We want a palletizing gantry with its own infeed conveyor, for small packing plants that still stack by hand at the end of one line. The plant's own maintenance people will look after it, so wearing parts should be standard ones they can order themselves. We expect to build about 30 a year. It's a mid-priced machine: cost matters, but not more than running every shift. We're a welding and sheet-metal shop. Our mill takes work up to about 2.5 m by 0.8 m, so no finished frame goes on it, and we won't pay for moulds or castings.

The cartons are 300 mm long, 280 to 320 wide, 330 to 450 high and up to 15 kg. They go on a 1,200 x 1,000 pallet, 145 mm high, with the 1,200 side across the front, up to 1,500 mm from the floor. It must keep up with six cartons a minute and be rated for 60 kg of cartons on the lifting end. Cartons come from the right in single file, on a line 1,420 mm behind the cell's front face and 610 mm above the floor. Existing feed lines fix both figures. Pallets go in and out at the front on a hand truck, so no sill there.

Everything, cabinet and infeed included, has to fit 5 m wide, 3 m deep and 5 m high. Supply is 400 V three-phase, 5 kW at most, and 6 bar air. The hall is dry but full of cardboard dust. Aim for 1,300 kg, so that a small truck can set it down. People walk past the sides and back, so guard it to ISO 13857 and ISO 13855, the front included. A raised load must not come down if the power fails or a drive part breaks.

**Design reasoning**

**What one lift has to be**

Four 300 mm cartons fill the pallet's 1,200 side, and four at 15 kg are the rated 60 kg. Lifting them at about 2 m/s² puts some 720 N on the mast's foot.

Six cartons a minute allow 40 s for a row of four. I estimate 13 s for one trip from conveyor to pallet and back. Single cartons would need four trips, 52 s, and a cross axis as well. So a belt builds the row and the gantry lifts it whole. Two servo axes are enough: Y from front to back, Z up and down. The mast stays on the centre line, and the 1,740 mm tool leaves 80 mm to the posts on each side.

**Where pallet and row can stand**

All depths are from the front face. The pallet stands from 360 to 1,360. A row belt on the feed line at 1,420 would overlap it, and moving the pallet forward to clear it would bring the tool into the front opening. The row belt therefore goes behind, at 1,828, with its top at 681 mm.

Three rows of 320 mm cartons put the mast at 540, 860 and 1,180. Over the rear row the tool passes the conveyor's guide lugs by about 20 mm. The end switches allow 525 to 1,840, which leaves 12 mm behind the pick at 1,828. With only 2 mm, a 12 mm proximity switch might trip at a normal pick. The buffer stands 20 mm further on, and from the 250 mm/s held there the bridge brakes in 6 mm.

**Carrying cartons across**

The cartons must move 404 mm back and 71 mm up. A pusher would drag them sideways over the rollers and couldn't lift them. Instead, the last four infeed rollers sit in a car on a rodless cylinder, inclined at 10° with a 410 mm stroke. Bore 25 at 3 bar gives 491 mm² x 0.3 N/mm² = 147 N upward. Downward, 88 N at 1.8 bar plus 52 N of weight make 140 N. ISO 14120 allows a powered guard 150 N only if it reverses on contact, else 75 N. The car doesn't, so it needs that or a guard.

The infeed's 20 rollers form three zones, each with a 24 V motor roller and a sensor, so cartons queue without pushing.

**A frame that never sees the mill**

Corner posts and main beams are 100 x 100 x 5 tube in S235, sawn and welded. Thirty frames a year justify jigs but no special sections. At the bridge drive's peak of 3,040 N the four posts sway about 0.6 mm over 1,800 mm, if the beams keep their ends from turning.

The rails need machined seats, and the frame is too big for the mill. Each rail pad is welded to its loose 2,400 mm top beam, then milled and tapped, and only then does the beam join the frame. The left pad has a shoulder that locates its rail. The right rail is set parallel by running the bridge along it. Front and rear header beams are bolted in with shims, which take up the welded width.

**Moving the bridge**

Bridge, mast and load come to an estimated 420 kg, so 2 m/s² takes about 850 N. A belt on a 64 mm pulley would need 27 N m, hence a gearbox. A 40 x 40 ball screw needs 850 x 0.04 / (2π x 0.9) = 6 N m, plus about 1.4 for its own inertia. A servo of 7.2 N m, 21.5 at its peak, drives it directly at 1,500 rpm for 1 m/s.

The screw spans 2,265 mm. With simply supported ends a 40 mm bar whirls near 950 rpm. With both ends held by bearing pairs that rises to about 2,100, somewhat less at the root of the ball track. Four fifths of that is the usual limit, so the maker must confirm the root for 1,500 rpm. Each end gets two 7206 angular contact bearings, and shims let the locknut pull the screw taut.

Each bridge beam is a 100 x 50 x 4 tube lying flat, with a second one on edge beneath it. Half the 2,100 N of mast and load bends the pair 0.2 mm over 2 m. The flat tube alone would bend 1.8 mm.

**The rising mast**

The mast is 200 x 200 x 10 aluminium tube, about 44 kg. The same tube in steel would add 83 kg, or 810 N, and take the hanging load to 2,900 N. The Z drive is rated for 2,600 N.

The Z screw, 40 x 20, rises with the mast and its nut turns. Turning the screw would put the 9.6 kg motor on the mast. Raising the load steadily takes 2,100 x 0.02 / (2π x 0.87) = 7.7 N m of the servo's 9.5. A toothed belt links motor and nut at 1:1.

A broken belt would bypass the motor's brake. A spring-applied brake therefore grips the mast's rail itself and holds 3,300 N against 2,100 N.

Two size 30 rails sit in seats milled after the mast is welded. If Y brakes at 5.3 m/s² with the mast down, about 105 kg of tool and cartons push with 560 N and bend the tube 0.4 mm.

**Holding cardboard**

Each carton gets four 64 mm bellows cups. Sixteen cups at 0.6 bar, counting a 50 mm effective circle each, hold 1,900 N, 2.6 times the 720 N. The lips span 194 mm across the carton, well inside 280. The eight cup carriers slide along slotted aluminium profiles, and slotted link bars tie them in pairs. For this pallet the pairs close up about the middle, and the conveyor's end stop goes to its inner holes.

**Keeping people out**

The side mesh has openings of 17 x 47 mm, for which ISO 13857 asks 120 mm. The tool stays 158 mm from the mesh's outer face. A 50 x 50 mesh would ask 850 mm.

The front has to stay open, so it gets a light curtain, 1,600 mm long. A person could lean over one of 670 mm, which would end 842 mm above the floor; this one ends at 1,772. A plate under the header beam closes the space above it, down to gaps of 20 mm at most. For these ISO 13857 asks 120 mm, and the tool stays some 140 mm behind the plate. Near the curtain the bridge is held to 250 mm/s and the mast's descent to 300 mm/s. With a curtain of 670 mm both would stop in 0.075 s, which asks for 2,000 x 0.075 = 150 mm. The longer one reacts later and asks for more.

**Cables, building and service**

The cabinet hangs outside the left rear bay. One energy chain runs beside the left top beam to the bridge, and a second climbs to the mast head. Rail blocks have end seals against dust.

The frame is welded first, then rails and blocks go on. Bridge, carriage and mast are built aside and lowered in as one. Y screw, chains and tool follow, then the row conveyor, which slides in from the right, then cabinet and guards, and last the transfer and infeed. A 10 kg aluminium hatch at the rear opens the way to the row belt. Rails, bearings, belts, rollers and cups are catalogue parts. The ball screws are bought with their ends machined to order.

**Check against the brief**

- Payload 60 kg: met in lifting, not shown in braking. At 5.3 m/s² two cups of a 450 mm high carton carry 74 + 15 x 5.3 x 0.225 / 0.13 = 211 N of the 236 N they hold, so the clamps must be sized for that. Grip on dusty or porous board is to be tested.
- Six cartons a minute: to be tested. Four car cycles of 5.4 s plus a 13 s trip make 35 s of the 40 s, even with no overlap. The slower approach to the curtain and the clamps on the row will take some of the rest. Pallet changes still have to be counted in.
- Cartons and pallet: met, three rows deep. The front row of 320 mm cartons leaves 15 mm to the end switch.
- Stack of 1,500 mm: met. The cups reach 1,817 mm before the upper end switch.
- Feed line: met, at 1,424 and 611 mm. Guides and levelling feet take up the difference.
- No sill at the front: met.
- Space: met, at about 4.33 m wide, 2.67 m deep and 4.39 m high with the mast raised.
- Power: met in normal running. Lifting takes 2,100 N x 0.5 m/s = 1.05 kW, the bridge up to 850 N x 1 m/s = 0.85 kW, the row belt 0.37 kW and the 24 V supplies 0.48 kW, together 2.75 kW of the 5 kW, before losses.
- Air: not shown. The rail brake needs 5 of the 6 bar, so the hoses' losses must be worked out.
- Mass 1,300 kg: missed, at an estimated 1,480 kg. Infeed, cabinet and row conveyor travel separately, and the rest is weighed before it is loaded. Whether that will do is to be asked of the buyer.
- Load stays up: met for the mast if the power fails. Missed if the belt breaks in motion: the rail brake can hold the mast, but the encoder sits on the motor, so nothing reports the fall at once. It needs a sensor on the mast that shuts the rail brake; one on the nut would miss a stripped nut. How far the mast drops first is to be tested. How long the cups hold after air or power is lost is to be tested. The ejectors' suction valves stay open without current, as ones that shut would end the suction with the power. Reserve air would last only seconds, as the ejectors use 500 l a minute, so spring-closed clamps must also hold the row by its two ends. Whether these grip the cartons without crushing them is to be tested, and their weight checked against the Z drive's 2,600 N.
- Guarding: met at the side mesh and at the back, where 15 mm holes ask 120 mm and the tool stays 200 mm off; missed overhead, at the front and at the transfer car. At the infeed 0.075 s ask for 150 of the 160 mm there, so the stop is to be timed. While that curtain is gated, a 330 mm high carton leaves 190 mm open above it, so the mast mustn't descend then. The bridge runs on top of the frame, 2,530 mm above the floor and unguarded, where ISO 13857 asks 2,700 mm if the risk is high. Fixed guards must close its way all round up to 2,700 mm, and both energy chains' too, which adds weight. The mast's chain runs 2,667 mm up and reaches some 280 mm past the frame on the right, so the guard there must stand outside it. At the front curtain the 150 mm distance is only just kept, measured to the tool's screw heads. The 0.075 s are reckoned for a curtain of 670 mm. One of 1,600 mm reacts later, so bridge and mast must slow down more near it; how much is to be worked out.
- Wearing parts: met, except for the ball screws and the polyethylene wear strips, which are sawn to length. The plant gets a drawing of each with the machine, to order from, if the buyer agrees.
- Dust: to be tested. The rail blocks are sealed, but both ball screws run open. Their nuts need wipers, which aren't specified yet.
- Mill: met, at 2,400 mm for the top beams and 720 mm across the mast's foot.
- Cost: not costed. The parts must be priced before release.
- Running every shift: not shown. The life of screws, rails and bearings is to be calculated.

Other weak spots:
- Cartons about 250 mm wide would suit four rows, but the front row would need the mast at 485, beyond the switch at 525.
- Welding the frame after milling the pads can disturb the rails, so their line is measured on every frame.

The sensor on the mast, the clamps for the row and the guards overhead and at the car aren't drawn yet. Release waits for them, for the prices and for the speeds near the curtain.

design.py (build123d, millimetres) builds the pieces and their assembly, and ends with product, the parts list, where each made piece names the folder of its shop programs. Its other words: bodies: what moves as one, the first standing still; joins: how the copies of a body hold; joints: a tree, each at 0 in the pose drawn; after: joints that move first; holds_by: the pair that keeps a setting, or hand, or load; stops: copies that meet at the end of a range; loops: pins that close a linkage; couples: gears, screws, belts and cables; cables: drawn only; order: each copy with the way it comes from, and how far; show: about six seconds of the product at work; stands: false if it is held, hung or bolted down; mounted: what a wall, door or bench holds; yearly: how many are made in a year; spec: the ratings, loads, sizes and flows of such a product; drives: what moves each axis; tools: tool points with their payload; unit: two parts of one bought reducer or screw. Part 1 of 7:

FILE: design.py
"""Carton palletizing gantry: four-post cell, bridge (Y), rising mast (Z), vacuum frame and infeed conveyor."""

import math
from contextlib import contextmanager

from build123d import *


# ---------------------------------------------------------------- sizes: frame
WIDTH, HEIGHT = 2100, 2485
DEPTH = 2400
POST, POST_WALL, POST_R = 100, 5, 8
LIGHT, LIGHT_WALL, LIGHT_R = 50, 4, 6  # the 50 x 50 and 100 x 50 tubes
INNER, POST_X = WIDTH / 2 - POST, (WIDTH - POST) / 2
SIDE_LENGTH = DEPTH - 2 * POST
FOOT, FOOT_T, ANCHOR_PITCH = 200, 15, 150  # anchor holes for M16
TIE_Z, HEADER_Z, TOP_Z = 25, 1925, HEIGHT - POST  # undersides
BAY_Z, BAY_HEIGHT = TIE_Z + POST, HEADER_Z - TIE_Z - POST
BAY_MIDDLE, BAY_GAP = BAY_Z + BAY_HEIGHT / 2, 5  # the gap is left round all that goes into the welded frame
MID_Y = 1550  # front of the middle posts and of the middle floor tie
REAR_BAY = DEPTH - POST - MID_Y - LIGHT
REAR_BAY_Y, BRACE_Y = DEPTH - POST - REAR_BAY / 2, 1980
HEADER_SHIM, HEADER_STRIP = 3, (1600, 6, 25)
END_PLATE_T, BRACKET_DROP, BRACKET_REACH, BRACKET_T = 15, 90, 105, 10
HEADER_BOLTS = [(y, z) for y in (-28, 28) for z in (-20, -68)]  # from the header beam's underside

SHEET, THIN = 2, 1.5
PERFORATION, PERFORATION_PITCH = 15, 100
PANEL_BAY, PACKER_T = TOP_Z - HEADER_Z - POST, 4
PANEL_HEIGHT, PANEL_FLANGE, PANEL_SCREW = PANEL_BAY - PACKER_T, 30, 19
FRONT_PANEL_SCREWS, SIDE_PANEL_SCREWS = (-810, -270, 270, 810), (-380, 380)
SIDE_BEAM_SCREWS = [s * SIDE_LENGTH / 4 + y for s in (-1, 1) for y in SIDE_PANEL_SCREWS]
LAP, LAP_SCREW = 40, 27  # of the rear panel, the hatch and the bay sheets on the beams
REAR_SCREWS, REAR_PANEL_HEIGHT = range(-900, 901, 360), BAY_HEIGHT / 2 + LAP
HATCH_FLANGE, HATCH_LIFT, HATCH_STRIP, HATCH_PLAY = 20, 25, (1900, 3, 45), 1
HATCH_BAR, HATCH_GUIDES, HOOK, HOOK_T, HOOKS = (12, 50), (1120, 1850), 25, 4, (-720, 720)  # z of the bars, x of the hooks
BOLT_Z, BOLT_STAND, BOLT_D, BOLT_THROW, BOLT_TIP = 1745, 26, 12, 25, 946
BARREL, BARREL_D, BARREL_FOOT, BOLT_HANDLE, HANDLE_D = (705, 870), 30, (20, 34), 772, 8
KEEPER, KEEPER_Y, KEEPER_Z, KEEPER_SCREWS = (20, 50), -12, (1665, 1765), (1678, 1711)
HATCH_SWITCH_X, HATCH_SWITCH_SCREWS = -50, (-24, 24)
GUARD_TUBE, GUARD_WALL, GUARD_R, GUARD_SCREW = 25, 2, 3, 100
GUARD_X, GUARD_HEIGHT = POST_X + GUARD_TUBE / 2, BAY_HEIGHT - 2 * BAY_GAP
GUARD_WIDTH, WIDE_GUARD, UPRIGHT_SCREWS, GUARD_TAB = 595, MID_Y - POST - 2 * BAY_GAP, (-650, 0, 650), (40, 35, 5)
GUARDS = [  # side, middle, width, and the edges that stand by a post (-1: the front one)
    (-1, MID_Y - BAY_GAP - GUARD_WIDTH / 2, GUARD_WIDTH, (1,)),
    (1, (POST + MID_Y) / 2, WIDE_GUARD, (-1, 1)),
]
MESH_PITCH, MESH_WIRE, MESH_INSET = (20, 50), 3, 21  # slots to ISO 13857 keep a hand from the tool
SIDE_SHEET, SIDE_SHEET_FLANGE = WIDE_GUARD - GUARD_WIDTH - BAY_GAP, 25
SIDE_SHEET_BAY = (-1, POST + BAY_GAP + SIDE_SHEET / 2, SIDE_SHEET, (-1,))
BAY_SHEET_Y, BAY_POST_SCREWS, BAY_BEAM_SCREWS = (MID_Y + 10, DEPTH - 35), (300, 800, 1300, 1770), (1800, 2100)  # sheets of the two rear bays
CURTAIN_Z, CURTAIN_LENGTH, CURTAIN_SCREW = 172, 1600, 34
APRON, APRON_Y = (1860, 3, HEADER_Z - CURTAIN_Z - CURTAIN_LENGTH - 18), 7.5  # hangs just clear of the curtain's ends, behind the corner brackets
STATION, STATION_SCREWS, FRONT_STATION = (76, 56), (-50, 50), (210, 1225)  # stop buttons: side and height of the box; (y, z)

# the cartons' way in, and what the infeed panel carries, at (y, z)
WAY_WIDTH, WAY_Z = 384, (672, 1200)
GATE, GATE_DEPTH, GATE_LENGTH, GATE_Z, GATE_SCREWS = 20, 30, 540, 954, (-292, 292)
PANEL_STATION, PANEL_JUNCTION = (2230, 1200), (2200, 950)
PANEL_UNITS = {"Roller controller": (160, 110, 45, (1900, 280)), "Transfer valve": (60, 120, 50, (2250, 420))}  # width, height, depth, middle
WAY_GROMMETS = [(2150, 600), (2200, 800), (2250, 680), (2150, 1100)]  # power, signals, air, the leads of curtain and hatch

# control cabinet, outside the left rear bay
CASE_WIDTH, CASE_HEIGHT, CASE_DEPTH, DOOR_DEPTH, CASE_T, CASE_RIM, CASE_Z = 600, 1000, 280, 20, 1.5, 23, 1300
CASE_SCREWS = [(y, z) for y in (-250, 250) for z in (-430, 430)]
BOARD, BOARD_T, BOARD_STUD = (540, 940), 2.5, 15
BOARD_SCREWS = [(y, z) for y in (-250, 250) for z in (-380, 380)]
GLAND_X, GLANDS, EARTH_GLAND, GLAND_PAD = -60, range(-175, 176, 50), -225, 8
GLAND_ROWS = {-1: [EARTH_GLAND, *GLANDS], 1: GLANDS}  # in the floor, in the roof
BAY_GROMMETS = [(1700, 660), (2250, 660), (2250, 700)] + [(REAR_BAY_Y + y, 1890) for y in GLANDS[:4]] + [(2280, 680)]  # (y, z)
DIN_ROWS, DIN_LENGTH, DIN_SCREWS = (-330, -140, 50), 480, (-230, 230)
UNITS = {  # width, height, depth, and the middle of each copy on the mounting plate
    "Servo drive": (90, 230, 200, [(-85, 280), (45, 280)]),
    "Line filter": (70, 190, 65, [(-200, 280)]),
    "Power supply": (115, 215, 50, [(180, 280)]),
}
RESISTOR, RESISTOR_X, AIR_UNIT, AIR_UNIT_AT = (260, 80, 70), -215, (110, 170, 70), (-170, -350)
SCREEN, STOP_BUTTON, DOOR_EARTH, DOOR_LOCK = (20, 100), (-180, 100), (220, -400), -265  # (y, z) on the door
HINGE, HINGE_Z, DOOR_SWING = (-CASE_DEPTH - 1, CASE_WIDTH / 2 + 7), (-380, 380), 120
ISOLATOR, INLET, FAN = (-170, 200), (-170, -410), (-170, -240)  # (x, z) on the wall that faces the front
FAN_SIZE, FAN_DEPTH, FAN_EAR, FAN_PITCH = 120, 38, 4, 105
EARTH, FRAME_EARTH = (-180, -420), (1500, 55)  # (y, z) on the mounting plate, and on the left floor tie
LUG_T, LUG_BARREL, LUG_REACH, SERRATED_T = 0.8, 5.5, 20, 0.6

# ---------------------------------------------------------------- sizes: Y axis
Y_RANGE, Y_LEAD = (-35, 1330), 40
MAST_Y = 530
PAD_W, PAD_T, PAD_STOCK = 50, 10, 12
SEAT = 1  # depth of the milled seats in saddles, guide plates and mast
# profile rails and blocks to ISO 12090: width, height, hole pitch, screw, counterbore and its depth
RAIL_25, RAIL_30 = (23, 22, 60, 6, 11, 9), (28, 26, 80, 8, 14, 12)
# width, length, height over the rail's seat, hole pitch along and across, screw, thread depth
BLOCK_25, BLOCK_30 = (48, 84, 40, 35, 35, 6, 8), (90, 97, 42, 52, 72, 10, 16)
RAIL_END = 20
Y_RAIL_START, Y_RAIL_LENGTH, Y_BLOCKS = 190, 1960, (-200, 200)
SCREW_D, JOURNAL = 40, 30
Y_SCREW_X, Y_SCREW_Z = -490, 2630
MOTOR_FLANGE, MOTOR_PILOT, MOTOR_PCD, MOTOR_SHAFT, MOTOR_SHAFT_LENGTH, MOTOR_EAR = 130, 110, 145, 22, 58, 12  # 130 frame servo
NUT_D, NUT_FLANGE, NUT_FLATS, NUT_PCD, NUT_LENGTH, NUT_EAR = 63, 93, 70, 78, 100, 14  # ball nut to DIN 69051, form B
NUT_BLOCK, NUT_BLOCK_TAPS, SHIM_T, SHIM_PACK = (130, 50, 80), (18, 20), 2, 3
NUT_BLOCK_SCREWS = [(x, y) for x in (-52, 52) for y in (-12, 12)]
Y_MOTOR_FACE, Y_BEARING_PLATE, THICK_PLATE = -19, 108, 15
CHEEK_GAP, CHEEK_T, CHEEK_NOSE, CHEEK_SCREWS = 150, 15, -50, (-30, 50)
CHEEK_X = (CHEEK_GAP + CHEEK_T) / 2
BELL_D, BELL_FLANGE, BELL_EAR, BELL_PCD, BELL_RECESS, BELL_TAPS = 148, 166, 16, 131, 34, 18
BELL_LENGTH = Y_BEARING_PLATE - Y_MOTOR_FACE
BEARING_30, BEARING_60 = (30, 62, 16), (60, 95, 18)  # 7206, 7012
HOUSING_D, HOUSING_FLANGE, HOUSING_PCD, HOUSING_EAR, HOUSING_LENGTH = 80, 114, 97, 12, 40
CAP_T, CAP_SPIGOT, CAP_GAP, LOCKNUT_T = 10, 2, 0.3, 12  # the gap lets the cap clamp the outer rings
COUPLING_Y, COUPLING_LENGTH = Y_MOTOR_FACE + 25, 70
Y_SCREW_START, Y_TAIL_PLATE, RUN_UNDER = COUPLING_Y + 39, DEPTH + SHIM_T, 2
Y_SHOULDER = Y_BEARING_PLATE - HOUSING_EAR + CAP_SPIGOT + 2 * BEARING_30[2]
Y_TAIL_SHOULDER = Y_TAIL_PLATE + THICK_PLATE + HOUSING_EAR - CAP_SPIGOT - 2 * BEARING_30[2]
TAIL_PLATE_SCREWS = [(x, z) for x in (-50, 50) for z in (-22, 22)]
BOX_WIDTH, BOX_FRONT, BOX_BACK, BOX_HEIGHT = 300, -225, 75, 215
BOX_SCREWS = [(x, y) for x in (-CHEEK_X, CHEEK_X) for y in (-20, 55)]
BRACKET_TOP = HEIGHT + BOX_HEIGHT - SHEET
Y_BUFFER, Z_BUFFER = (50, 50, 10, 15), (40, 30, 8, 10)  # diameter, length, stud and its length
STOP_X, STOP_TAB, STOP_LUG, BUFFER_Z = 915, (60, 20, 76), 40, 2450
Y_SWITCH_X, Y_OVERRUN, SWITCH_GAP = -925, (30, 20), 2  # the end switches trip this far before the buffers; the rear one stands clear of the pick
Y_TRAY_X, Y_TRAY_START, Y_TRAY_LENGTH, Y_TRAY_BRACKETS = -1110, 520, 1430, (620, 1200, 1800)
Y_CHAIN_START, Y_CHAIN_ANGLES = 1310, [0] * 10 + [22.5, 67.5, 112.5, 157.5] + [180] * 3  # its loop points to the front

# ---------------------------------------------------------------- sizes: bridge, from the mast's axis on top of the beams
BRIDGE_Z, BEAM_PITCH, BRIDGE_END_T, SADDLE_T, SADDLE_X = 2580, 600, 6, 12, 890
SADDLE_Z, SADDLE_SEAT = HEIGHT + PAD_T + BLOCK_25[2] - SEAT - BRIDGE_Z, (56, 490)
STIFFENER_LENGTH, STIFFENER_HEIGHT = 1760, 100
DECK_X, DECK_HALF, DECK_T = (-570, 420), 290, 10
DECK_BOLTS, DECK_BOLT_Y = (-380, -110, 110, 190, 380), 272
GUIDE_T, GUIDE_Z, RIB_T = 12, (-305, 635), 8
WING_HEIGHT, BLOCK_SEAT, LOWER_RIB = 200, (92, 135), 88  # the blocks' seat: its width, and where it ends
WING_HOLES = [(x, z) for s in (-1, 1) for x, z in ((s * 200, 60), (s * 75, 400))]
FRONT_FOOT, FRONT_FOOT_SCREWS = (120, 100), [(s * 38, y) for s in (-1, 1) for y in (30, 78)]  # along the plate, and out from it
SIDE_FOOT, SIDE_FOOT_TOE, SIDE_FOOT_SCREWS = (500, 60), (80, 265), [(s * x, y) for s in (-1, 1) for x, y in ((90, 30), (225, 30), (24, 235))]
Z_BLOCKS, Z_BRAKE, BRAKE_LENGTH = (-255, 86), -105, 150
Z_SWITCH_Z, LOW_SWITCH_Z, TAB_T = 658, -130, 6
VALVE, VALVE_SCREWS = (-500, -227), (-55, 55)
JUNCTION, JUNCTION_SCREWS = (-400, -150), (-46, 46)
Z_SCREW_X, Z_LEAD, Z_RANGE = -210, 20, (-430, 1000)
Z_MOTOR_Y, MOTOR_PLATE_T = 160, 10
MOTOR_PLATE_SCREWS = [(x, y) for x in (-82, 82) for y in (-40, 40)]
NUT_HOUSING_D, NUT_HOUSING_FLANGE, NUT_HOUSING_EAR, NUT_HOUSING_PCD, NUT_HOUSING_LIP = 115, 156, 15, 136, 8
SPINDLE_Z, SPINDLE_FLANGE, SPINDLE_BORE, SPINDLE_NOSE, SPINDLE_RECESS = -72, 105, 44, 55, 3
PULLEY_Z, PULLEY_TEETH, PULLEY_D, PULLEY_HUB, PULLEY_WIDTH = 13, 40, 100.5, 11, 36  # HTD 8M for a 20 mm belt
SPINDLE_KEY, KEYWAY_DEPTH = (8, 5, 28), 3  # DIN 6885 part 3, the low form
BELT_COVER, SPACERS, SPACER_LENGTH = (124, 292), (-22, 22), 45
Z_BUFFER_X, Z_BUFFER_Y = 35, 135
CHAIN_PITCH, CHAIN_HEIGHT, CHAIN_WIDTH, CHAIN_PIN, CHAIN_FOLD = 75, 56, 70, 16, (-25, 62)
CHAIN_Y, CHAIN_START = -291, (155, 115)
CHAIN_ANGLES = [0] * 14 + [36, 90, 144, 179, 178, 177, 177, 176, 174, 172, 170, 167, 165, 163, 160, 157, 155, 153, 153, 153]
CHAIN_RESTING = 4  # links that never leave the tray
TRAY_X, TRAY_T, TRAY_HEIGHT, TRAY_WIDTH, STANDOFFS, STANDOFF_T = (-150, 1050), 2, 41, 82, (60, 856), 6
TRAY_Z = CHAIN_START[1] - CHAIN_HEIGHT / 2 - TRAY_T
CHAIN_END_SCREWS = [(-44, -14), (-44, 14)]

# ---------------------------------------------------------------- sizes: mast and tool, from the mast's foot
MAST_Z, MAST, MAST_WALL, MAST_R, MAST_LENGTH, MAST_CAP_T = 1065, 200, 10, 3, 2120, 15
MAST_TOP = MAST_LENGTH + MAST_CAP_T
Z_RAIL_START, Z_RAIL_LENGTH, RAIL_SEAT, SEAT_R = 199, 1920, 32, 6
GUSSET_T, GUSSET_HEIGHT, GUSSET_REACH = 10, 192, 250
GUSSET_HOLES = [(40, 148, 50), (110, 100, 38), (60, 50, 70), (150, 38, 54), (201, 54, 18), (220, 22, 22)]
Z_STOP = (130, 60, 30)
Z_STOP_SCREWS = (-45, 45)
Z_STOPS = (BRIDGE_Z - MAST_Z - Z_BUFFER[1] - Z_RANGE[1] - Z_STOP[2] / 2, BRIDGE_Z - MAST_Z + DECK_T + Z_BUFFER[1] - Z_RANGE[0] + Z_STOP[2] / 2)
DOGS = [(-62, 1180), (62, 1800)]  # (x, z): they trip the upper end switch about 20 before its buffer, and the lower one 30
DOG_T, DOG_BASE, DOG_HEIGHT, DOG_SCREWS = 15, 12, 38, (-26, 26)
MAST_ENTRY, GAUGE, MAST_HOLE = (-45, 2085), (-72, 62), 25  # (y, z)
HEAD_WIDTH, HEAD_DEPTH, HEAD_HEIGHT, HEAD_BASE_T, HEAD_WALL, HEAD_TOP_T, HEAD_BRACE = 250, 180, 186, 20, 12, 15, 50
HEAD_SCREWS = [(x, y) for x in (-45, 65) for y in (-65, 65)]
COLLAR_D, COLLAR_HEIGHT, COLLAR_PCD, JOURNAL_FLAT = 75, 28, 59, 13.5
ARM_T, ARM_SCREWS = 12, [(-122, -75), (-122, -40)]
FILTER, FILTER_SCREWS, HANGER_Y = (-69, -395), (-10, 10), 35
TOOL_WIDTH, TOOL_DEPTH, PROFILE_W, PROFILE_H, SOLE_HALF, SOLE_T = 1740, 620, 40, 80, 360, 15
PROFILE_Y, PROFILE_Z = (TOOL_DEPTH - PROFILE_W) / 2, -SOLE_T - PROFILE_H / 2
SOLE_SCREWS = (-330, -130, 130, 330)
SLOT, SLOT_LIP, SLOT_DEPTH = 8.2, 4.5, 12.3  # slot 8 system
CORNER_T = 6
STATIONS = (-780, -575, -370, -180, -40, 155, 570, 740)
CUP_ROW = 65  # the lips span 194, which leaves 13 a side on the narrowest carton
CLAMP, CARRIER_T, LINK_T = (75, 20), 10, 20
CARRIER_Z = -SOLE_T - PROFILE_H - CLAMP[1] - CARRIER_T
LINKS, LINK_LENGTH = (-657.5, -267, 60, 657.5), 315  # each bar ties the two stations that lift one carton
LINK_PITCH, LINK_TRAVEL = 205, 60  # its slots
STEM_DROP, BELLOWS_HEIGHT, LIP_HEIGHT, CUP_D, TEE_Z, TEE_LENGTH, TEE_BORE = 42, 52, 9, 64, 28, 34, 8.4
LINE_ENDS = (STATIONS[0], STATIONS[2], STATIONS[-2])  # the last cup of each vacuum hose
EJECTORS, EJECTOR_D, EJECTOR_BODY, SILENCER_END = (-170, -125), 30, (142, 207), 273
EJECTOR_INLET, EJECTOR_PORT, DISTRIBUTOR = 125, 175, (32, 45)  # both ports point down through the sole
VALVE_BLOCK, VALVE_BLOCK_X, VALVE_BLOCK_Y, VALVE_BLOCK_SCREWS = (110, 70, 50), 16, sum(EJECTORS) / 2, (-63, 63)

# ---------------------------------------------------------------- sizes: row conveyor, from the cell's middle and the right bearer's top
# It takes cartons of up to 15 kg, 220 to 360 wide, 300 to 400 long and 295 to 500 high (from 150 high on two pallets), in rows of up to 1750
CONVEYOR = (0, 1828, 538)
SIDE_T, SIDE_GAP, SIDE_FLANGE = 3, 434, 30
ROW_START, ROW_END, ROW_BOTTOM, ROW_TOP = -998, 1046, 71, 191
DRUM_D, DRUM_WALL, DRUM_LENGTH, STUB_D, STUB_DISC = 75, 3, 360, 20, 15
DRUM_Z, BELT_T, BELT_WIDTH = 104, 2, 350
ROW_HEAD, ROW_TAIL = -850, 968  # the belt is driven at its head
BED_X, BED_Z, BED_LENGTH, BED_DEPTH, BED_DROP, BED_SCREWS = 30, DRUM_Z + DRUM_D / 2, 1620, 32, 20, (-750, -250, 250, 750)
DEAD_PLATE, DEAD_PLATE_SCREWS = (30, 12), (-7, 7)  # bridges the gap between the car and the belt
BEARING_PITCH, BEARING_EAR, BEARING_LENGTH, BEARING_REACH, BEARING_GRUB = 90, 13, 113, 34, 29.5  # UCFL204
TAKE_UP_X, TAKE_UP_BAR, TAKE_UP_SCREWS, TAKE_UP = -85, (20, 16), (-14, 14), (-10, 15)
GUIDE_GAP, GUIDE_HEIGHT, STRIP_T, STRIP_Z, STRIP_HEIGHT, STRIP_SINK = 290, 40, 10, 21, 40, 11.2
GUIDE_GAPS = (220, 360)  # carton widths that can be set
ROW_GUIDE_X, ROW_GUIDE_LENGTH, ROW_KNOBS, ROW_GUIDE_PLAY = 60, 1900, (-720, 0, 720), 2  # set this much wider a side than the infeed's
KNOB_OUT = SIDE_T + 18  # from a web's inner face
KNOB_Y = SIDE_GAP / 2 + KNOB_OUT
CLEAT, CLEAT_T, CLEAT_HOLE = 40, 6, 24
CLEATS = [(-INNER - LIGHT / 2, ROW_BOTTOM), (INNER + LIGHT / 2, 0)]
PAN_T, PAN_TOP, PAN_SCREW_Z = 2, 100, 86
BELT_GUARD = (-202, 937, -37, (-420, 0, 420))  # middle, length, underside, screws
INVERTER_BOX = (608, 280, -109, (-100, 100))
END_STOP, END_STOP_HEIGHT, END_STOP_SCREWS = (-895, 169), 40, (-20, -42)
END_STOP_SHIFT = 300  # to its inner holes, which centre a row of 1200 on the pallet
EYES, EYE_SCREWS, EYE_LENS = (-800, 485), (-20, 20), 58
ARM_EYE, ARM_STAND, PIN_D, TORQUE_ARM_T, GEARBOX_WIDTH, GEARBOX_PCD = (190, 62), 35, 20, 5, 78, 75
KEY, KEY_LENGTH = 6, 40  # DIN 6885 A
IDLE_JOURNAL = BEARING_REACH - 2
DRIVE_JOURNAL = BEARING_REACH + SIDE_T + ARM_STAND + TORQUE_ARM_T + GEARBOX_WIDTH

# ---------------------------------------------------------------- sizes: infeed and transfer, from the cell's middle and the infeed's lower edge
# The infeed stands in front of the row belt, and lower. Behind the front post a car on a slope carries each carton across
TRANSFER_X, TRANSFER_STROKE, TRANSFER_SLOPE = 1205, 410, 10
SLOPE_COS, SLOPE_TAN = math.cos(math.radians(TRANSFER_SLOPE)), math.tan(math.radians(TRANSFER_SLOPE))
INFEED = (0, CONVEYOR[1] - TRANSFER_STROKE * SLOPE_COS, 493)
INFEED_GAP, INFEED_HEIGHT, INFEED_START, INFEED_END = 454, 145, {-1: 1150, 1: 1473}, 2942  # the rear side starts past the car
INFEED_KNOB_Y = INFEED_GAP / 2 + KNOB_OUT
ROLLER_D, ROLLER_WALL, ROLLER_SHAFT, ROLLER_Z, ROLLER_PITCH, FIRST_ROLLER = 60, 1.5, 14, 88, 92.5, 1135
ROLLER_HEAD, ROLLER_BELT, ROLLER_LANES, MOTOR_STUB = (43, 30), (7, 2), (10, 22), 16  # poly-V heads and belts
ZONES = {"car rollers": (range(4), 1), "inner zone": (range(4, 12), 7), "outer zone": (range(12, 20), 15)}  # its rollers, and the one with the motor
ROLLERS = [FIRST_ROLLER + k * ROLLER_PITCH for k in range(20)]
CROSS_TIE, CROSS_TIES, CROSS_TIE_Z = 25, (1590, 2010, 2430), 29
SENSOR_REACH, SENSOR_SCREWS, INFEED_STATION = 42, (-9, 9), (2700, 40)
LEG_X, LEG_TOP, LEG_LENGTH, LEG_SCREWS, LEG_PLUG, LEG_BAR_Z = 2865, 52, 409, (12, 35), 12, -229
STAND_BAR = (30, 40, 2, 3)
CAR_X, CAR_Y, CAR_LENGTH, CAR_FLOOR, CAR_HEIGHT = 1268, 10, 400, 45, 67
CAR_MIDDLE, CAR_POSTS, CAR_POST_Y = sum(ROLLERS[:4]) / 4, (-ROLLER_PITCH, ROLLER_PITCH), 222
WEDGE, CAR_WINDOW = (90, 170), (72, 176)
SLIDE, SLIDE_Z, SLIDE_SCREWS = (80, 200, 20), 5, [(x, y) for x in (-25, 25) for y in (-60, 60)]
CYLINDER_WIDTH, CYLINDER_HEIGHT, CYLINDER_CAP, CYLINDER_LUG = 56, 60, 30, (24, 6)
CYLINDER_ENDS = (-SLIDE[1] / 2 - CYLINDER_CAP, TRANSFER_STROKE + SLIDE[1] / 2 + CYLINDER_CAP)
CYLINDER_SCREWS = (CYLINDER_ENDS[0] - CYLINDER_LUG[0] / 2, CYLINDER_ENDS[1] + CYLINDER_LUG[0] / 2)
TRANSFER_SPAN = (-INFEED_GAP / 2 - SIDE_T, 580)  # between its legs
OUTRIGGER_T, OUTRIGGER_SCREWS = 10, [(1495, 25), (1545, 25)]
STAND_TIE_Z, STAND_TIE_HOLE = 56, 27
TRANSFER_LEGS = (TRANSFER_SPAN[0] - LIGHT / 2, TRANSFER_SPAN[1] + LIGHT / 2)
STAND_TIE_SCREWS = [(INFEED[1] + y - LIGHT / 2 - STAND_TIE_HOLE, STAND_TIE_Z) for y in TRANSFER_LEGS]
INFEED_GUIDES = {  # middle, length, where it is clamped (x, y), and the screws of its wear strip
    "Front guide": (2040, 1780, [1457 + 557 * k for k in range(3)], INFEED_KNOB_Y, range(-800, 801, 400)),
    "Rear guide": (2205, 1460, [1648 + 557 * k for k in range(3)], INFEED_KNOB_Y, range(-600, 601, 400)),
    "Car guide": (CAR_MIDDLE, 385, [CAR_MIDDLE + x for x in CAR_POSTS], CAR_POST_Y, (-140, 140)),
}

PITCH = {4: 0.7, 5: 0.8, 6: 1, 8: 1.25, 10: 1.5, 12: 1.75, 16: 2, 20: 1.5}
CLEAR = {4: 4.5, 5: 5.5, 6: 6.6, 8: 9, 10: 11, 12: 13.5, 16: 18}
LOOSE = {5: 6.6, 6: 7.8, 8: 11, 10: 13.5}  # takes up the tolerance of a weldment
HEAD_WAY = {5: 11, 6: 11, 10: 18}  # lets a screw's head through the near wall of a tube
CLINCH_HOLE, RIVET_HOLE, RIVET_SINK = {4: 5.4, 5: 6.4, 6: 8.7}, {6: 9, 8: 11, 10: 13}, 1
VENT = 4.5  # lets the air out of a tube that is welded shut
FIT = 0.02  # comes off the shaft of a located fit

STEEL, SHEET_STEEL, C45, STAINLESS = "mild steel S235", "steel DC01", "steel C45", "stainless steel 304"
ALLOY, ALLOY_SHEET, EXTRUDED = "aluminium 6061-T6", "aluminium 5052-H32", "aluminium 6063-T6"
GREY, BLACK, BLACKENED, BRIGHT = "#d4d4d0 paint", "#161618 plastic", "blackened steel", "zinc steel"
BLACK_PAINT, BLUE, RUBBER = "#1c1c1e paint", "#1f63a8 plastic", "black rubber"

X, Y, Z = Vector(1, 0, 0), Vector(0, 1, 0), Vector(0, 0, 1)
SIDES = (-1, 1)
CORNER = (Align.MIN, Align.MIN)

# ---------------------------------------------------------------- features that many pieces share
pieces = {}


def made(name, material, finish=None, **more):
    pieces[name] = {"folder": name.lower().replace(" ", "_"), "material": material, "finish": finish or material, **more}
    return lambda function: function


def bought(name, sold_as, grams, finish, **more):
    pieces[name] = {"bought": sold_as, "grams": grams, "finish": finish, **more}
    return lambda function: function


def thread(d, start, end, male=False, pitch=None):
    return {"male": male, "d": d, "pitch": pitch or PITCH[d], "from": list(start), "to": list(end)}


def circle_of(diameter, angles):
    return [(diameter / 2 * math.cos(math.radians(a)), diameter / 2 * math.sin(math.radians(a))) for a in angles]


def square_of(diameter):
    return circle_of(diameter, range(45, 360, 90))


MOTOR_HOLES, NUT_HOLES = square_of(MOTOR_PCD), circle_of(NUT_PCD, [side + a for side in (0, 180) for a in (-45, -15, 15, 45)])
NUT_HOUSING_HOLES = circle_of(NUT_HOUSING_PCD, range(0, 360, 60))


def slab(xs, ys, zs, mode=Mode.ADD):
    with Locations((min(xs), min(ys), min(zs))):
        Box(*(abs(b - a) for a, b in (xs, ys, zs)), align=Align.MIN, mode=mode)


def both(size):
    return -size / 2, size / 2


def boss(d, points, way, length, mode=Mode.ADD):
    with Locations(*[Plane(p, z_dir=way).location for p in points]):
        Cylinder(d / 2, length, align=(Align.CENTER, Align.CENTER, Align.MIN), mode=mode)


def drill(d, points, way, depth):
    boss(d, points, way, depth, Mode.SUBTRACT)


def tap(m, points, way, depth, blind=False):
    drill(m, points, way, depth)
    if blind:
        drill(round(m - PITCH[m], 1), points, way, depth + 3 * PITCH[m])


def far_wall_holes(m, points, way, size):
    """Through a tube: the screw's head passes the near wall and bears on the far one."""
    drill(LOOSE[m] if m == 5 else CLEAR[m], points, way, size)
    drill(HEAD_WAY[m], points, way, size / 2)


def rivet_holes(m, points, way, wall):
    """Countersunk, so that a rivet nut's head lies flush."""
    with Locations(*[Plane(p, z_dir=-way).location for p in points]):
        CounterSinkHole(RIVET_HOLE[m] / 2, RIVET_HOLE[m] / 2 + RIVET_SINK, wall, 90)


def prism(plane, outline, depth, centred=False, mode=Mode.ADD):
    with BuildSketch(plane) as sketch:
        Polygon(*outline, align=None)
    extrude(sketch.sketch, amount=depth / 2 if centred else depth, dir=plane.z_dir, both=centred, mode=mode)


def slots(plane, points, length, width, depth, angle=0):
    with BuildSketch(plane) as sketch:
        with Locations(*points):
            SlotOverall(length, width, rotation=angle)
    extrude(sketch.sketch, amount=depth, dir=plane.z_dir, mode=Mode.SUBTRACT)


def perforate(plane, points, t):
    with Locations(plane), Locations(*points):
        Box(PERFORATION, PERFORATION, 2 * t, mode=Mode.SUBTRACT)


def turned(profile):
    """A body of revolution about z, from (radius, z) points."""
    with BuildSketch(Plane.XZ) as sketch:
        Polygon(*profile, align=None)
    revolve(sketch.sketch, Axis.Z)


def tube(plane, length, w=POST, h=POST, wall=POST_WALL, r=POST_R):
    """A hollow section along the plane's normal, half its length each way."""
    with BuildSketch(plane) as section:
        RectangleRounded(w, h, r)
        if r > wall:
            RectangleRounded(w - 2 * wall, h - 2 * wall, r - wall, mode=Mode.SUBTRACT)
        else:
            Rectangle(w - 2 * wall, h - 2 * wall, mode=Mode.SUBTRACT)
    extrude(section.sketch, amount=length / 2, both=True)


def light_tube(plane, length, w=LIGHT, h=LIGHT):
    tube(plane, length, w, h, LIGHT_WALL, LIGHT_R)


def mitre(length, width):
    """Cuts both ends of a bar along x at 45 degrees; its long side faces -y."""
    for s in SIDES:
        prism(Plane.XY, [(s * length / 2, -width / 2), (s * length / 2, width), (s * (length / 2 - 1.5 * width), width)], 2 * width, True, Mode.SUBTRACT)


def flange(start, end, out, up, t, height):
    """A right-angle bend of radius t, and its flange. start and end lie on the outer face, where the flat ends."""
    edge = Vector(end) - Vector(start)
    with BuildSketch(Plane(start, x_dir=out, z_dir=out.cross(up))) as section:
        with Locations((0, 2 * t)):
            Circle(2 * t)
            Circle(t, mode=Mode.SUBTRACT)
        Rectangle(2 * t, 2 * t, align=CORNER, mode=Mode.INTERSECT)
        with Locations((t, 2 * t)):
            Rectangle(t, height - 2 * t, align=CORNER)
    extrude(section.sketch, amount=edge.length, dir=edge.normalized())


def channel(length, width, t, height, up=Z):
    """A folded U along x, its outer face on z = 0."""
    slab(both(length), both(width - 4 * t), (0, t * up.Z))
    for s in SIDES:
        flange((-length / 2, s * (width / 2 - 2 * t), 0), (length / 2, s * (width / 2 - 2 * t), 0), s * Y, up, t, height)


def rail_holes(rail, length):
    return [RAIL_END + k * rail[2] for k in range((length - 2 * RAIL_END) // rail[2] + 1)]


def block_holes(block):
    return [(a * block[3] / 2, b * block[4] / 2) for a in SIDES for b in SIDES]


def shim(size, holes, d, t=SHIM_T):
    """Its sheet is chosen at assembly."""
    with BuildPart() as part:
        slab(both(size[0]), both(size[1]), (0, t))
        drill(d, [(x, y, 0) for x, y in holes], Z, t)
    return part.part


# ---------------------------------------------------------------- frame
@made("Foot plate", STEEL, GREY)
def make_foot_plate():
    with BuildPart() as part:
        with BuildSketch():
            RectangleRounded(FOOT, FOOT, 3)
            with GridLocations(ANCHOR_PITCH, ANCHOR_PITCH, 2, 2):
                Circle(CLEAR[16] / 2, mode=Mode.SUBTRACT)
        extrude(amount=FOOT_T)
    return part.part


POST_MIDDLE = (FOOT_T + TOP_Z) / 2
CURTAIN_SCREWS = (CURTAIN_Z - CURTAIN_SCREW, CURTAIN_Z + CURTAIN_LENGTH + CURTAIN_SCREW)


def post(heights, outside=()):
    """+x faces the cell."""
    with BuildPart() as part:
        tube(Plane.XY, TOP_Z - FOOT_T)
        rivet_holes(10, [(POST / 2, y, HEADER_Z + z - POST_MIDDLE) for y, z in HEADER_BOLTS], -X, POST_WALL)
        tap(5, [(POST / 2, 0, z - POST_MIDDLE) for z in heights], -X, POST_WALL)
        if outside:
            tap(5, [(-POST / 2, 0, z - POST_MIDDLE) for z in outside], X, POST_WALL)
    return part.part


@made("Front post", STEEL, GREY)
def make_front_post():
    return post(CURTAIN_SCREWS)


@made("Rear post", STEEL, GREY)
def make_rear_post():
    return post(KEEPER_SCREWS, BAY_POST_SCREWS)


def top_beam(length, panel_screws, plate_screws=()):
    """-y faces outward."""
    with BuildPart() as part:
        tube(Plane.YZ, length)
        mitre(length, POST)
        tap(5, [(x, PANEL_SCREW - POST / 2, -POST / 2) for x in panel_screws], Z, POST_WALL)
        if plate_screws:
            rivet_holes(10, [(x - Y_SCREW_X, -POST / 2, z) for x, z in plate_screws], Y, POST_WALL)
    return part.part


@made("Front top beam", STEEL, GREY)
def make_front_top_beam():
    return top_beam(WIDTH, FRONT_PANEL_SCREWS)


@made("Rear top beam", STEEL, GREY)
def make_rear_top_beam():
    return top_beam(WIDTH, FRONT_PANEL_SCREWS, TAIL_PLATE_SCREWS)


@made("Side top beam", STEEL, GREY)
def make_side_top_beam():
    return top_beam(DEPTH, SIDE_BEAM_SCREWS)


def side_beam(side, upper):
    """The floor tie or the header beam of one side, along y."""
    lap = (LAP_SCREW - POST / 2) * (1 if upper else -1)
    with BuildPart() as part:
        tube(Plane.XZ, SIDE_LENGTH)
        tap(5, [(side * POST / 2, y - DEPTH / 2, lap) for y in BAY_BEAM_SCREWS], -side * X, POST_WALL)
        if upper:
            tap(5, [(side * (POST / 2 - PANEL_SCREW), y, POST / 2) for y in SIDE_BEAM_SCREWS], -Z, POST_WALL)
        if side > 0 and not upper:
            rivet_holes(10, [(POST / 2, y - DEPTH / 2, z - TIE_Z - POST / 2) for y, z in STAND_TIE_SCREWS], -X, POST_WALL)
        if side < 0 and not upper:
            tap(5, [(-POST / 2, FRAME_EARTH[0] - DEPTH / 2, FRAME_EARTH[1] - TIE_Z - POST / 2)], X, POST_WALL)
    return part.part


@made("Left floor tie", STEEL, GREY)
def make_left_floor_tie():
    return side_beam(-1, False)


@made("Right floor tie", STEEL, GREY)
def make_right_floor_tie():
    return side_beam(1, False)


@made("Left header beam", STEEL, GREY)
def make_left_header_beam():
    return side_beam(-1, True)


@made("Right header beam", STEEL, GREY)
def make_right_header_beam():
    return side_beam(1, True)


@made("Rear rail", STEEL, GREY)
def make_rear_rail():
    with BuildPart() as part:
        tube(Plane.YZ, 2 * INNER, LIGHT, LIGHT)
        tap(5, [(x, LIGHT / 2, LAP_SCREW - LAP) for x in REAR_SCREWS], -Y, POST_WALL)
        tap(5, [(HATCH_SWITCH_X + x, 0, LIGHT / 2) for x in HATCH_SWITCH_SCREWS], -Z, POST_WALL)
    return part.part


@made("Middle floor tie", STEEL, GREY)
def make_middle_floor_tie():
    with BuildPart() as part:
        tube(Plane.YZ, 2 * INNER)
        drill(VENT, [(0, 0, -POST / 2)], Z, POST_WALL)
    return part.part


@made("Rear floor tie", STEEL, "#4a4a4a paint")
def make_rear_floor_tie():
    with BuildPart() as part:
        tube(Plane.YZ, 2 * INNER)
        tap(5, [(x, POST / 2, POST / 2 - LAP_SCREW) for x in REAR_SCREWS], -Y, POST_WALL)
    return part.part


@made("Header beam", STEEL, GREY)
def make_header_beam():
    """-y faces outward."""
    with BuildPart() as part:
        tube(Plane.YZ, 2 * (INNER - HEADER_SHIM - END_PLATE_T))
        tap(5, [(x, PANEL_SCREW - POST / 2, POST / 2) for x in FRONT_PANEL_SCREWS], -Z, POST_WALL)
    return part.part


@made("Header end plate", STEEL, GREY)
def make_header_end_plate():
    with BuildPart() as part:
        slab((0, END_PLATE_T), both(POST), (-BRACKET_DROP, POST))
        drill(LOOSE[10], [(END_PLATE_T, y, z) for y, z in HEADER_BOLTS], -X, END_PLATE_T)
    return part.part


@made("Header shim", ALLOY_SHEET)
def make_header_shim():  # takes up the width of the welded frame
    return shim((POST - 2 * POST_R, POST + BRACKET_DROP), [(y, z + (BRACKET_DROP - POST) / 2) for y, z in HEADER_BOLTS], LOOSE[10], HEADER_SHIM)


@made("Header strip", STEEL, "#e0e0dd paint")
def make_header_strip():
    """Under the rear header beam, between its brackets."""
    with BuildPart() as part:
        slab(both(HEADER_STRIP[0]), both(HEADER_STRIP[1]), (-HEADER_STRIP[2], 0))
    return part.part


@made("Front apron", STEEL, GREY)
def make_front_apron():
    """Under the front header beam; it closes the space above the light curtain."""
    with BuildPart() as part:
        slab(both(APRON[0]), both(APRON[1]), (-APRON[2], 0))
    return part.part


@made("Corner bracket", STEEL, GREY)
def make_corner_bracket():
    with BuildPart() as part:
        with BuildSketch(Plane.XZ):
            Rectangle(BRACKET_REACH, BRACKET_DROP, align=(Align.MIN, Align.MAX))
            with Locations((BRACKET_REACH, -BRACKET_DROP - 5)):
                Circle(65, mode=Mode.SUBTRACT)
        extrude(amount=BRACKET_T / 2, both=True)
    return part.part


@made("Middle post", STEEL, GREY)
def make_middle_post():
    with BuildPart() as part:
        light_tube(Plane.XY, BAY_HEIGHT, w=POST)
        tap(5, [(-POST / 2, 0, z - BAY_MIDDLE) for z in BAY_POST_SCREWS], X, LIGHT_WALL)
    return part.part


@made("Header strut", STEEL, GREY)
def make_header_strut():
    with BuildPart() as part:
        light_tube(Plane.XY, PANEL_BAY)
        drill(VENT, [(0, LIGHT / 2, 30 - PANEL_BAY / 2)], -Y, LIGHT_WALL)
    return part.part


@made("Conveyor bearer", STEEL, GREY)
def make_conveyor_bearer():
    with BuildPart() as part:
        light_tube(Plane.XZ, REAR_BAY)
        far_wall_holes(6, [(0, CONVEYOR[1] + s * (SIDE_GAP / 2 - CLEAT_HOLE) - REAR_BAY_Y, -LIGHT / 2) for s in SIDES], Z, LIGHT)
    return part.part


BRACE_RISE = CONVEYOR[2] + ROW_BOTTOM - LIGHT - BAY_Z


@made("Bearer brace", STEEL, "#9a9a96 paint")
def make_bearer_brace():
    """Stands at 45 degrees under the left bearer; its ends are cut parallel."""
    length = BRACE_RISE * math.sqrt(2)
    with BuildPart() as part:
        light_tube(Plane.YZ, length + LIGHT)
        for s in SIDES:
            prism(Plane.XY, [(s * (length / 2 - LIGHT), -s * LIGHT), (s * (length / 2 + LIGHT), s * LIGHT), (s * (length / 2 + LIGHT), -s * LIGHT)], 2 * LIGHT, True, Mode.SUBTRACT)
        drill(VENT, [(0, 0, LIGHT / 2)], -Z, LIGHT_WALL)
    return part.part


@made("Cabinet rail", STEEL, GREY)
def make_cabinet_rail():
    with BuildPart() as part:
        tube(Plane.XZ, REAR_BAY, LIGHT, LIGHT)
        rivet_holes(10, [(-LIGHT / 2, y, 0) for y, z in CASE_SCREWS if z > 0], X, POST_WALL)
    return part.part


# ---------------------------------------------------------------- panels and guards
def header_panel(length, columns, screws):
    """Its face lies on y = 0; columns: the holes of the odd rows, and of the even ones."""
    half = PANEL_HEIGHT / 2
    with BuildPart() as part:
        slab(both(length), (0, SHEET), both(PANEL_HEIGHT - 4 * SHEET))
        for s in SIDES:
            flange((-length / 2 + 20, 0, s * (half - 2 * SHEET)), (length / 2 - 20, 0, s * (half - 2 * SHEET)), s * Z, Y, SHEET, PANEL_FLANGE)
            drill(LOOSE[5], [(x, PANEL_SCREW, s * half) for x in screws], -s * Z, SHEET)
        perforate(Plane.XZ, [(x, (row - 3) * PERFORATION_PITCH / 2) for row in range(7) for x in columns[row % 2]], SHEET)
    return part.part


@made("Header panel", SHEET_STEEL, "#e0e0dd paint")
def make_header_panel():
    columns = [[s * (first + k * PERFORATION_PITCH) for s in SIDES for k in range(9)] for first in (62, 112)]
    return header_panel(2 * (INNER - BAY_GAP), columns, FRONT_PANEL_SCREWS)


@made("Side header panel", SHEET_STEEL, "#e0e0dd paint")
def make_side_header_panel():
    columns = [[(k - (count - 1) / 2) * PERFORATION_PITCH for k in range(count)] for count in (10, 11)]
    return header_panel(SIDE_LENGTH / 2 - BAY_GAP, columns, SIDE_PANEL_SCREWS)


@made("Panel packer", ALLOY_SHEET)
def make_panel_packer():  # fills the gap over a header panel at each screw
    return shim((30, 20), [(0, 0)], LOOSE[5], PACKER_T)


REAR_SCREW_Z = both(REAR_PANEL_HEIGHT - 2 * (LAP - LAP_SCREW))
REAR_HOLES = [((k - 8.5 - row % 2 / 2) * PERFORATION_PITCH, (row - 8) * PERFORATION_PITCH / 2) for row in range(17) for k in range(18 + row % 2)]
HATCH_Z = BAY_MIDDLE + REAR_PANEL_HEIGHT / 2
BARREL_FEET = (BARREL[0] + BARREL_FOOT[0] / 2, BARREL[1] - BARREL_FOOT[0] / 2)
BARREL_SCREWS = [(x, z) for x in BARREL_FEET for z in both(18)]


@made("Rear panel", SHEET_STEEL, GREY)
def make_rear_panel():
    with BuildPart() as part:
        slab(both(2 * (INNER + LAP)), (0, SHEET), both(REAR_PANEL_HEIGHT))
        drill(LOOSE[5], [(x, 0, z) for x in REAR_SCREWS for z in REAR_SCREW_Z], Y, SHEET)
        perforate(Plane.XZ, REAR_HOLES, SHEET)
    return part.part

@made("Rear hatch", ALLOY_SHEET, GREY)
def make_rear_hatch():
    """The way in to the row belt. It weighs 10 kg, stands on the rear panel, and is lifted out when both bolts are drawn."""
    x, top, bottom = INNER + LAP - 2 * SHEET, REAR_PANEL_HEIGHT / 2 - 2 * SHEET, -REAR_PANEL_HEIGHT / 2
    with BuildPart() as part:
        slab((-x, x), (0, SHEET), (bottom, top))
        flange((1 - x, 0, top), (x - 1, 0, top), Z, Y, SHEET, HATCH_FLANGE)
        for s in SIDES:
            flange((s * x, 0, bottom), (s * x, 0, top - 1), s * X, Y, SHEET, HATCH_FLANGE)
            drill(CLEAR[5], [(s * u, 0, BOLT_Z + w - HATCH_Z) for u, w in BARREL_SCREWS], Y, SHEET)
        slots(Plane.XZ, [(s * (BOLT_HANDLE - BOLT_THROW / 2), BOLT_Z - HATCH_Z) for s in SIDES], BOLT_THROW + HANDLE_D + 4, HANDLE_D + 4, -SHEET)
        perforate(Plane.XZ, REAR_HOLES, SHEET)
    return part.part


@made("Hatch strip", SHEET_STEEL, GREY)
def make_hatch_strip():
    """Screwed on with the rear panel; the hatch's lower edge stands between it and the rear rail."""
    length, t, height = HATCH_STRIP
    with BuildPart() as part:
        slab(both(length), (0, t), (-LIGHT / 2, height - LIGHT / 2))
        drill(LOOSE[5], [(x, 0, LAP_SCREW - LAP) for x in REAR_SCREWS], Y, t)
    return part.part


@made("Hatch bar", STEEL, GREY)
def make_hatch_bar():
    """Four on the rear posts guide the hatch, which is their welding jig."""
    side, length = HATCH_BAR
    with BuildPart() as part:
        slab(both(length), (0, side), both(side))
    return part.part


@made("Hatch hook", STEEL, GREY)
def make_hatch_hook():
    """Ends the hatch's lift, and keeps its top from falling outward while its lower edge is swung over the strip."""
    with BuildPart() as part:
        prism(Plane.YZ, [(0, 0), (HOOK, 0), (HOOK, HOOK_T), (HOOK_T, HOOK_T), (HOOK_T, HOOK), (0, HOOK)], HATCH_BAR[1], True)
    return part.part


SPRING_BOLT = "stainless spring bolt 12 x 165, throw 25, with the handle on its back"


@bought("Bolt barrel", SPRING_BOLT, 420, STAINLESS, threads=[thread(5, (x, BOLT_STAND, z), (x, BOLT_STAND - 12, z)) for x, z in BARREL_SCREWS])
def make_bolt_barrel():
    """Its two feet lie on the hatch; the spring inside it keeps the bolt shot."""
    length, height = BARREL_FOOT
    with BuildPart() as part:
        boss(BARREL_D, [(BARREL[0], 0, 0)], X, BARREL[1] - BARREL[0])
        for x in BARREL_FEET:
            boss(height, [(x - length / 2, 0, 0)], X, length)
            slab((x - length / 2, x + length / 2), (0, BOLT_STAND), both(height))
        drill(BOLT_D + 0.1, [(BARREL[1], 0, 0)], -X, BARREL[1] - BARREL[0] - length / 2)
        slab((BOLT_HANDLE - BOLT_THROW - HANDLE_D / 2, BOLT_HANDLE + HANDLE_D / 2), (0, BARREL_D), both(HANDLE_D + 0.1), Mode.SUBTRACT)
        tap(5, [(x, BOLT_STAND, z) for x, z in BARREL_SCREWS], -Y, 12)
    return part.part


@bought("Bolt", SPRING_BOLT, 200, STAINLESS)
def make_bolt():
    """Its handle stands out through the hatch."""
    tail = BOLT_HANDLE - 20
    with BuildPart() as part:
        boss(BOLT_D, [(tail, 0, 0)], X, BOLT_TIP - tail)
        boss(HANDLE_D, [(BOLT_HANDLE, 0, 0)], Y, BOLT_STAND + 35)
        chamfer([part.edges().sort_by(Axis.X)[-1], part.edges().sort_by(Axis.Y)[-1]], 1.5)
    return part.part


@made("Bolt keeper", STEEL, GREY)
def make_bolt_keeper():
    """y = 0 is the middle of its post."""
    t, width = KEEPER
    with BuildPart() as part:
        slab(both(t), (KEEPER_Y, KEEPER_Y + width), KEEPER_Z)
        drill(BOLT_D + 1, [(t / 2, POST / 2 - BOLT_STAND, BOLT_Z)], -X, t)
        drill(LOOSE[5], [(t / 2, 0, z) for z in KEEPER_SCREWS], -X, t)
    return part.part


@bought("Hatch switch", "inductive safety switch 24 V, two channels, range 8 mm, with plug", 90, "#e3c21c plastic")
def make_hatch_switch():
    """Looks at the hatch, along +y."""
    with BuildPart() as part:
        slab(both(30), (-LIGHT / 2 + POST_R, LIGHT / 2 - SWITCH_GAP), (0, 26))
        slab(both(62), both(16), (0, 3))
        drill(CLEAR[5], [(x, 0, 0) for x in HATCH_SWITCH_SCREWS], Z, 3)
    return part.part


def rail_screws(width):
    return both(width - 2 * GUARD_SCREW)


def guard_bar(length, holes):
    with BuildPart() as part:
        tube(Plane.YZ, length, GUARD_TUBE, GUARD_TUBE, GUARD_WALL, GUARD_R)
        mitre(length, GUARD_TUBE)
        rivet_holes(6, [(x, 0, -GUARD_TUBE / 2) for x in holes], Z, GUARD_WALL)
    return part.part


@made("Guard upright", STEEL, GREY)
def make_guard_upright():
    return guard_bar(GUARD_HEIGHT, UPRIGHT_SCREWS)


@made("Guard rail", STEEL, GREY)
def make_guard_rail():
    return guard_bar(GUARD_WIDTH, rail_screws(GUARD_WIDTH))


@made("Wide guard rail", STEEL, GREY)
def make_wide_guard_rail():
    return guard_bar(WIDE_GUARD, rail_screws(WIDE_GUARD))


TAB_HOLE = BAY_GAP + GUARD_TUBE / 2


@made("Guard tab", STEEL, GREY)
def make_guard_tab():
    """Tacked to the frame with its guard screwed on; the slot takes up the size of the bay."""
    width, height, t = GUARD_TAB
    with BuildPart() as part:
        slab(both(width), (0, height), (0, t))
        slots(Plane.XY, [(0, TAB_HOLE)], 7 + 2 * BAY_GAP, 7, t, 90)
    return part.part


def mesh(width):
    """Welded wire mesh; its crossed round wires are drawn flat."""
    spans = [size - 2 * MESH_INSET for size in (width, GUARD_HEIGHT)]
    across, up = (math.ceil(span / pitch) for span, pitch in zip(spans, MESH_PITCH))
    gap = Wire.make_rect(spans[0] / across - MESH_WIRE, spans[1] / up - MESH_WIRE)
    grid = Face(Wire.make_rect(spans[0] + MESH_WIRE, spans[1] + MESH_WIRE), [at * gap for at in GridLocations(spans[0] / across, spans[1] / up, across, up)])
    with BuildPart() as part:
        extrude(grid, amount=MESH_WIRE, dir=Z, clean=False)
    return part.part


@bought("Guard mesh", "welded guard mesh 20 x 50, wire 3, 555 x 1750", 3930, GREY, material=STEEL)
def make_guard_mesh():
    return mesh(GUARD_WIDTH)


@bought("Wide guard mesh", "welded guard mesh 20 x 50, wire 3, 1400 x 1750", 9700, GREY, material=STEEL)
def make_wide_guard_mesh():
    return mesh(WIDE_GUARD)


def guard_tabs(side, width, edges):
    """From the middle of a guard that lies flat (x across, y up, z outward): on the floor tie, on the header beam, and on each post."""
    z = -GUARD_TUBE / 2 - GUARD_TAB[2]
    return [*[[Pos(x, v * BAY_HEIGHT / 2, z) * Rot(0, 0, 90 + 90 * v) for x in rail_screws(width)] for v in SIDES],
            *[[Pos(side * edge * (width / 2 + BAY_GAP), y, z) * Rot(0, 0, side * edge * 90) for y in UPRIGHT_SCREWS] for edge in edges]]


def guard_screws(side, width, edges):
    """Where their washers lie, tab by tab."""
    return [[(tab * Pos(0, TAB_HOLE, 0)).position for tab in tabs] for tabs in guard_tabs(side, width, edges)]


SIDE_SHEET_SCREWS = [(p.X, p.Y) for points in guard_screws(-1, *SIDE_SHEET_BAY[2:]) for p in points]
FRONT_STATION_AT = (SIDE_SHEET_BAY[1] - FRONT_STATION[0], FRONT_STATION[1] - BAY_MIDDLE)


@made("Side sheet", SHEET_STEEL, "#b4b4b0 paint")
def make_side_sheet():
    """Closes the left front bay beside the guard, and lies as a guard does; its flanges point outward."""
    with BuildPart() as part:
        channel(GUARD_HEIGHT, SIDE_SHEET, SHEET, SIDE_SHEET_FLANGE)
        drill(CLINCH_HOLE[6], [(v, -u, 0) for u, v in SIDE_SHEET_SCREWS], Z, SHEET)
        drill(CLINCH_HOLE[5], [(FRONT_STATION_AT[1] + v, -FRONT_STATION_AT[0], 0) for v in STATION_SCREWS], Z, SHEET)
    return part.part


LAP_SCREWS = both(BAY_HEIGHT + 2 * LAP_SCREW)
BAY_SCREWS = [(y, z) for y in (MID_Y + LIGHT / 2, DEPTH - POST / 2) for z in BAY_POST_SCREWS] + [(y, BAY_MIDDLE + z) for y in BAY_BEAM_SCREWS for z in LAP_SCREWS]


def bay_sheet(grommets):
    """Laps over posts and beams from outside; y and z are the cell's."""
    slab((0, THIN), BAY_SHEET_Y, (BAY_Z - LAP, HEADER_Z + LAP))
    drill(LOOSE[5], [(0, y, z) for y, z in BAY_SCREWS], X, THIN)
    drill(22, [(0, y, z) for y, z in grommets], X, THIN)  # cable ways


@made("Rear bay sheet", SHEET_STEEL, "#b4b4b0 paint")
def make_rear_bay_sheet():
    with BuildPart() as part:
        bay_sheet(BAY_GROMMETS)
        drill(LOOSE[10], [(0, REAR_BAY_Y + y, CASE_Z + z) for y, z in CASE_SCREWS], X, THIN)
    return part.part


def lugs(width, height):
    """The two fixing holes of a unit, from its middle."""
    return [(0, s * (height / 2 + 9)) if height > width else (s * (width / 2 + 9), 0) for s in SIDES]


GATES = [CONVEYOR[1] + y for y in both(WAY_WIDTH + GATE)]
GATE_NUTS = [(y, GATE_Z + z) for y in GATES for z in GATE_SCREWS]
PANEL_UNIT_NUTS = [(y + u, z + v) for width, height, _, (y, z) in PANEL_UNITS.values() for u, v in lugs(width, height)]
PANEL_NUTS = PANEL_UNIT_NUTS + [(PANEL_STATION[0] + y, PANEL_STATION[1]) for y in STATION_SCREWS] + [(PANEL_JUNCTION[0] + y, PANEL_JUNCTION[1]) for y in JUNCTION_SCREWS]


@made("Infeed panel", SHEET_STEEL, GREY)
def make_infeed_panel():
    """Closes the right rear bay but for a carton."""
    with BuildPart() as part:
        bay_sheet(WAY_GROMMETS)
        slab((0, THIN), [CONVEYOR[1] + y for y in both(WAY_WIDTH)], WAY_Z, Mode.SUBTRACT)
        drill(CLINCH_HOLE[5], [(0, y, z) for y, z in GATE_NUTS + PANEL_NUTS], X, THIN)
    return part.part


@bought("Infeed curtain", "safety light curtain 540, type 4, 14 mm, with process gating and end brackets, 24 V 5 W", 700, "#b3922f paint")
def make_infeed_curtain():
    """Sender or receiver; its brackets lie on the panel, x = 0."""
    with BuildPart() as part:
        slab((-GATE_DEPTH - 2, -2), both(GATE), both(GATE_LENGTH))
        slab((-25, -9), (GATE / 2 - 1, GATE / 2), both(GATE_LENGTH - 8), Mode.SUBTRACT)  # window
        for z in GATE_SCREWS:
            slab((-3, 0), both(20), (z * 0.85, z + math.copysign(9, z)))
        drill(LOOSE[5], [(0, 0, z) for z in GATE_SCREWS], -X, 3)
    return part.part


@bought("Stop station", "button box 24 V: emergency stop with two break contacts, and a reset button", 260, "#e3c21c plastic")
def make_stop_station():
    side, height = STATION
    with BuildPart() as part:
        slab(both(side), both(side), (0, height))
        slab(both(side + 44), both(20), (0, 3))
        turned([(0, height), (12, height), (12, height + 16), (20, height + 18), (20, height + 26), (14, height + 31), (0, height + 32)])
        boss(18, [(-25, -25, height)], Z, 8)
        drill(CLEAR[5], [(x, 0, 0) for x in STATION_SCREWS], Z, 3)
    return part.part


CURTAIN = "safety light curtain 1600, type 4, 14 mm, 24 V 5 W, with end brackets"


@bought("Light curtain", CURTAIN, 2600, "#b3922f paint")
def make_light_curtain():
    with BuildPart() as part:
        with BuildSketch():
            with Locations((26, 0)):
                RectangleRounded(44, 40, 4)
            with Locations((48, 0)):
                Rectangle(2, 20, mode=Mode.SUBTRACT)  # window
        extrude(amount=CURTAIN_LENGTH / 2, both=True)
    return part.part


@bought("Curtain end", CURTAIN, 90, BLACK)
def make_curtain_end():
    with BuildPart() as part:
        slab((0, 48), both(40), (0, 14))
        slab((0, 4), both(24), (14, CURTAIN_SCREW + 10))
        drill(CLEAR[5], [(0, 0, CURTAIN_SCREW)], X, 4)
    return part.part


# ---------------------------------------------------------------- control cabinet: -x points out of the cell
UNIT_SCREWS = [(y + u, z + v) for width, height, _, copies in UNITS.values() for y, z in copies for u, v in lugs(width, height)]
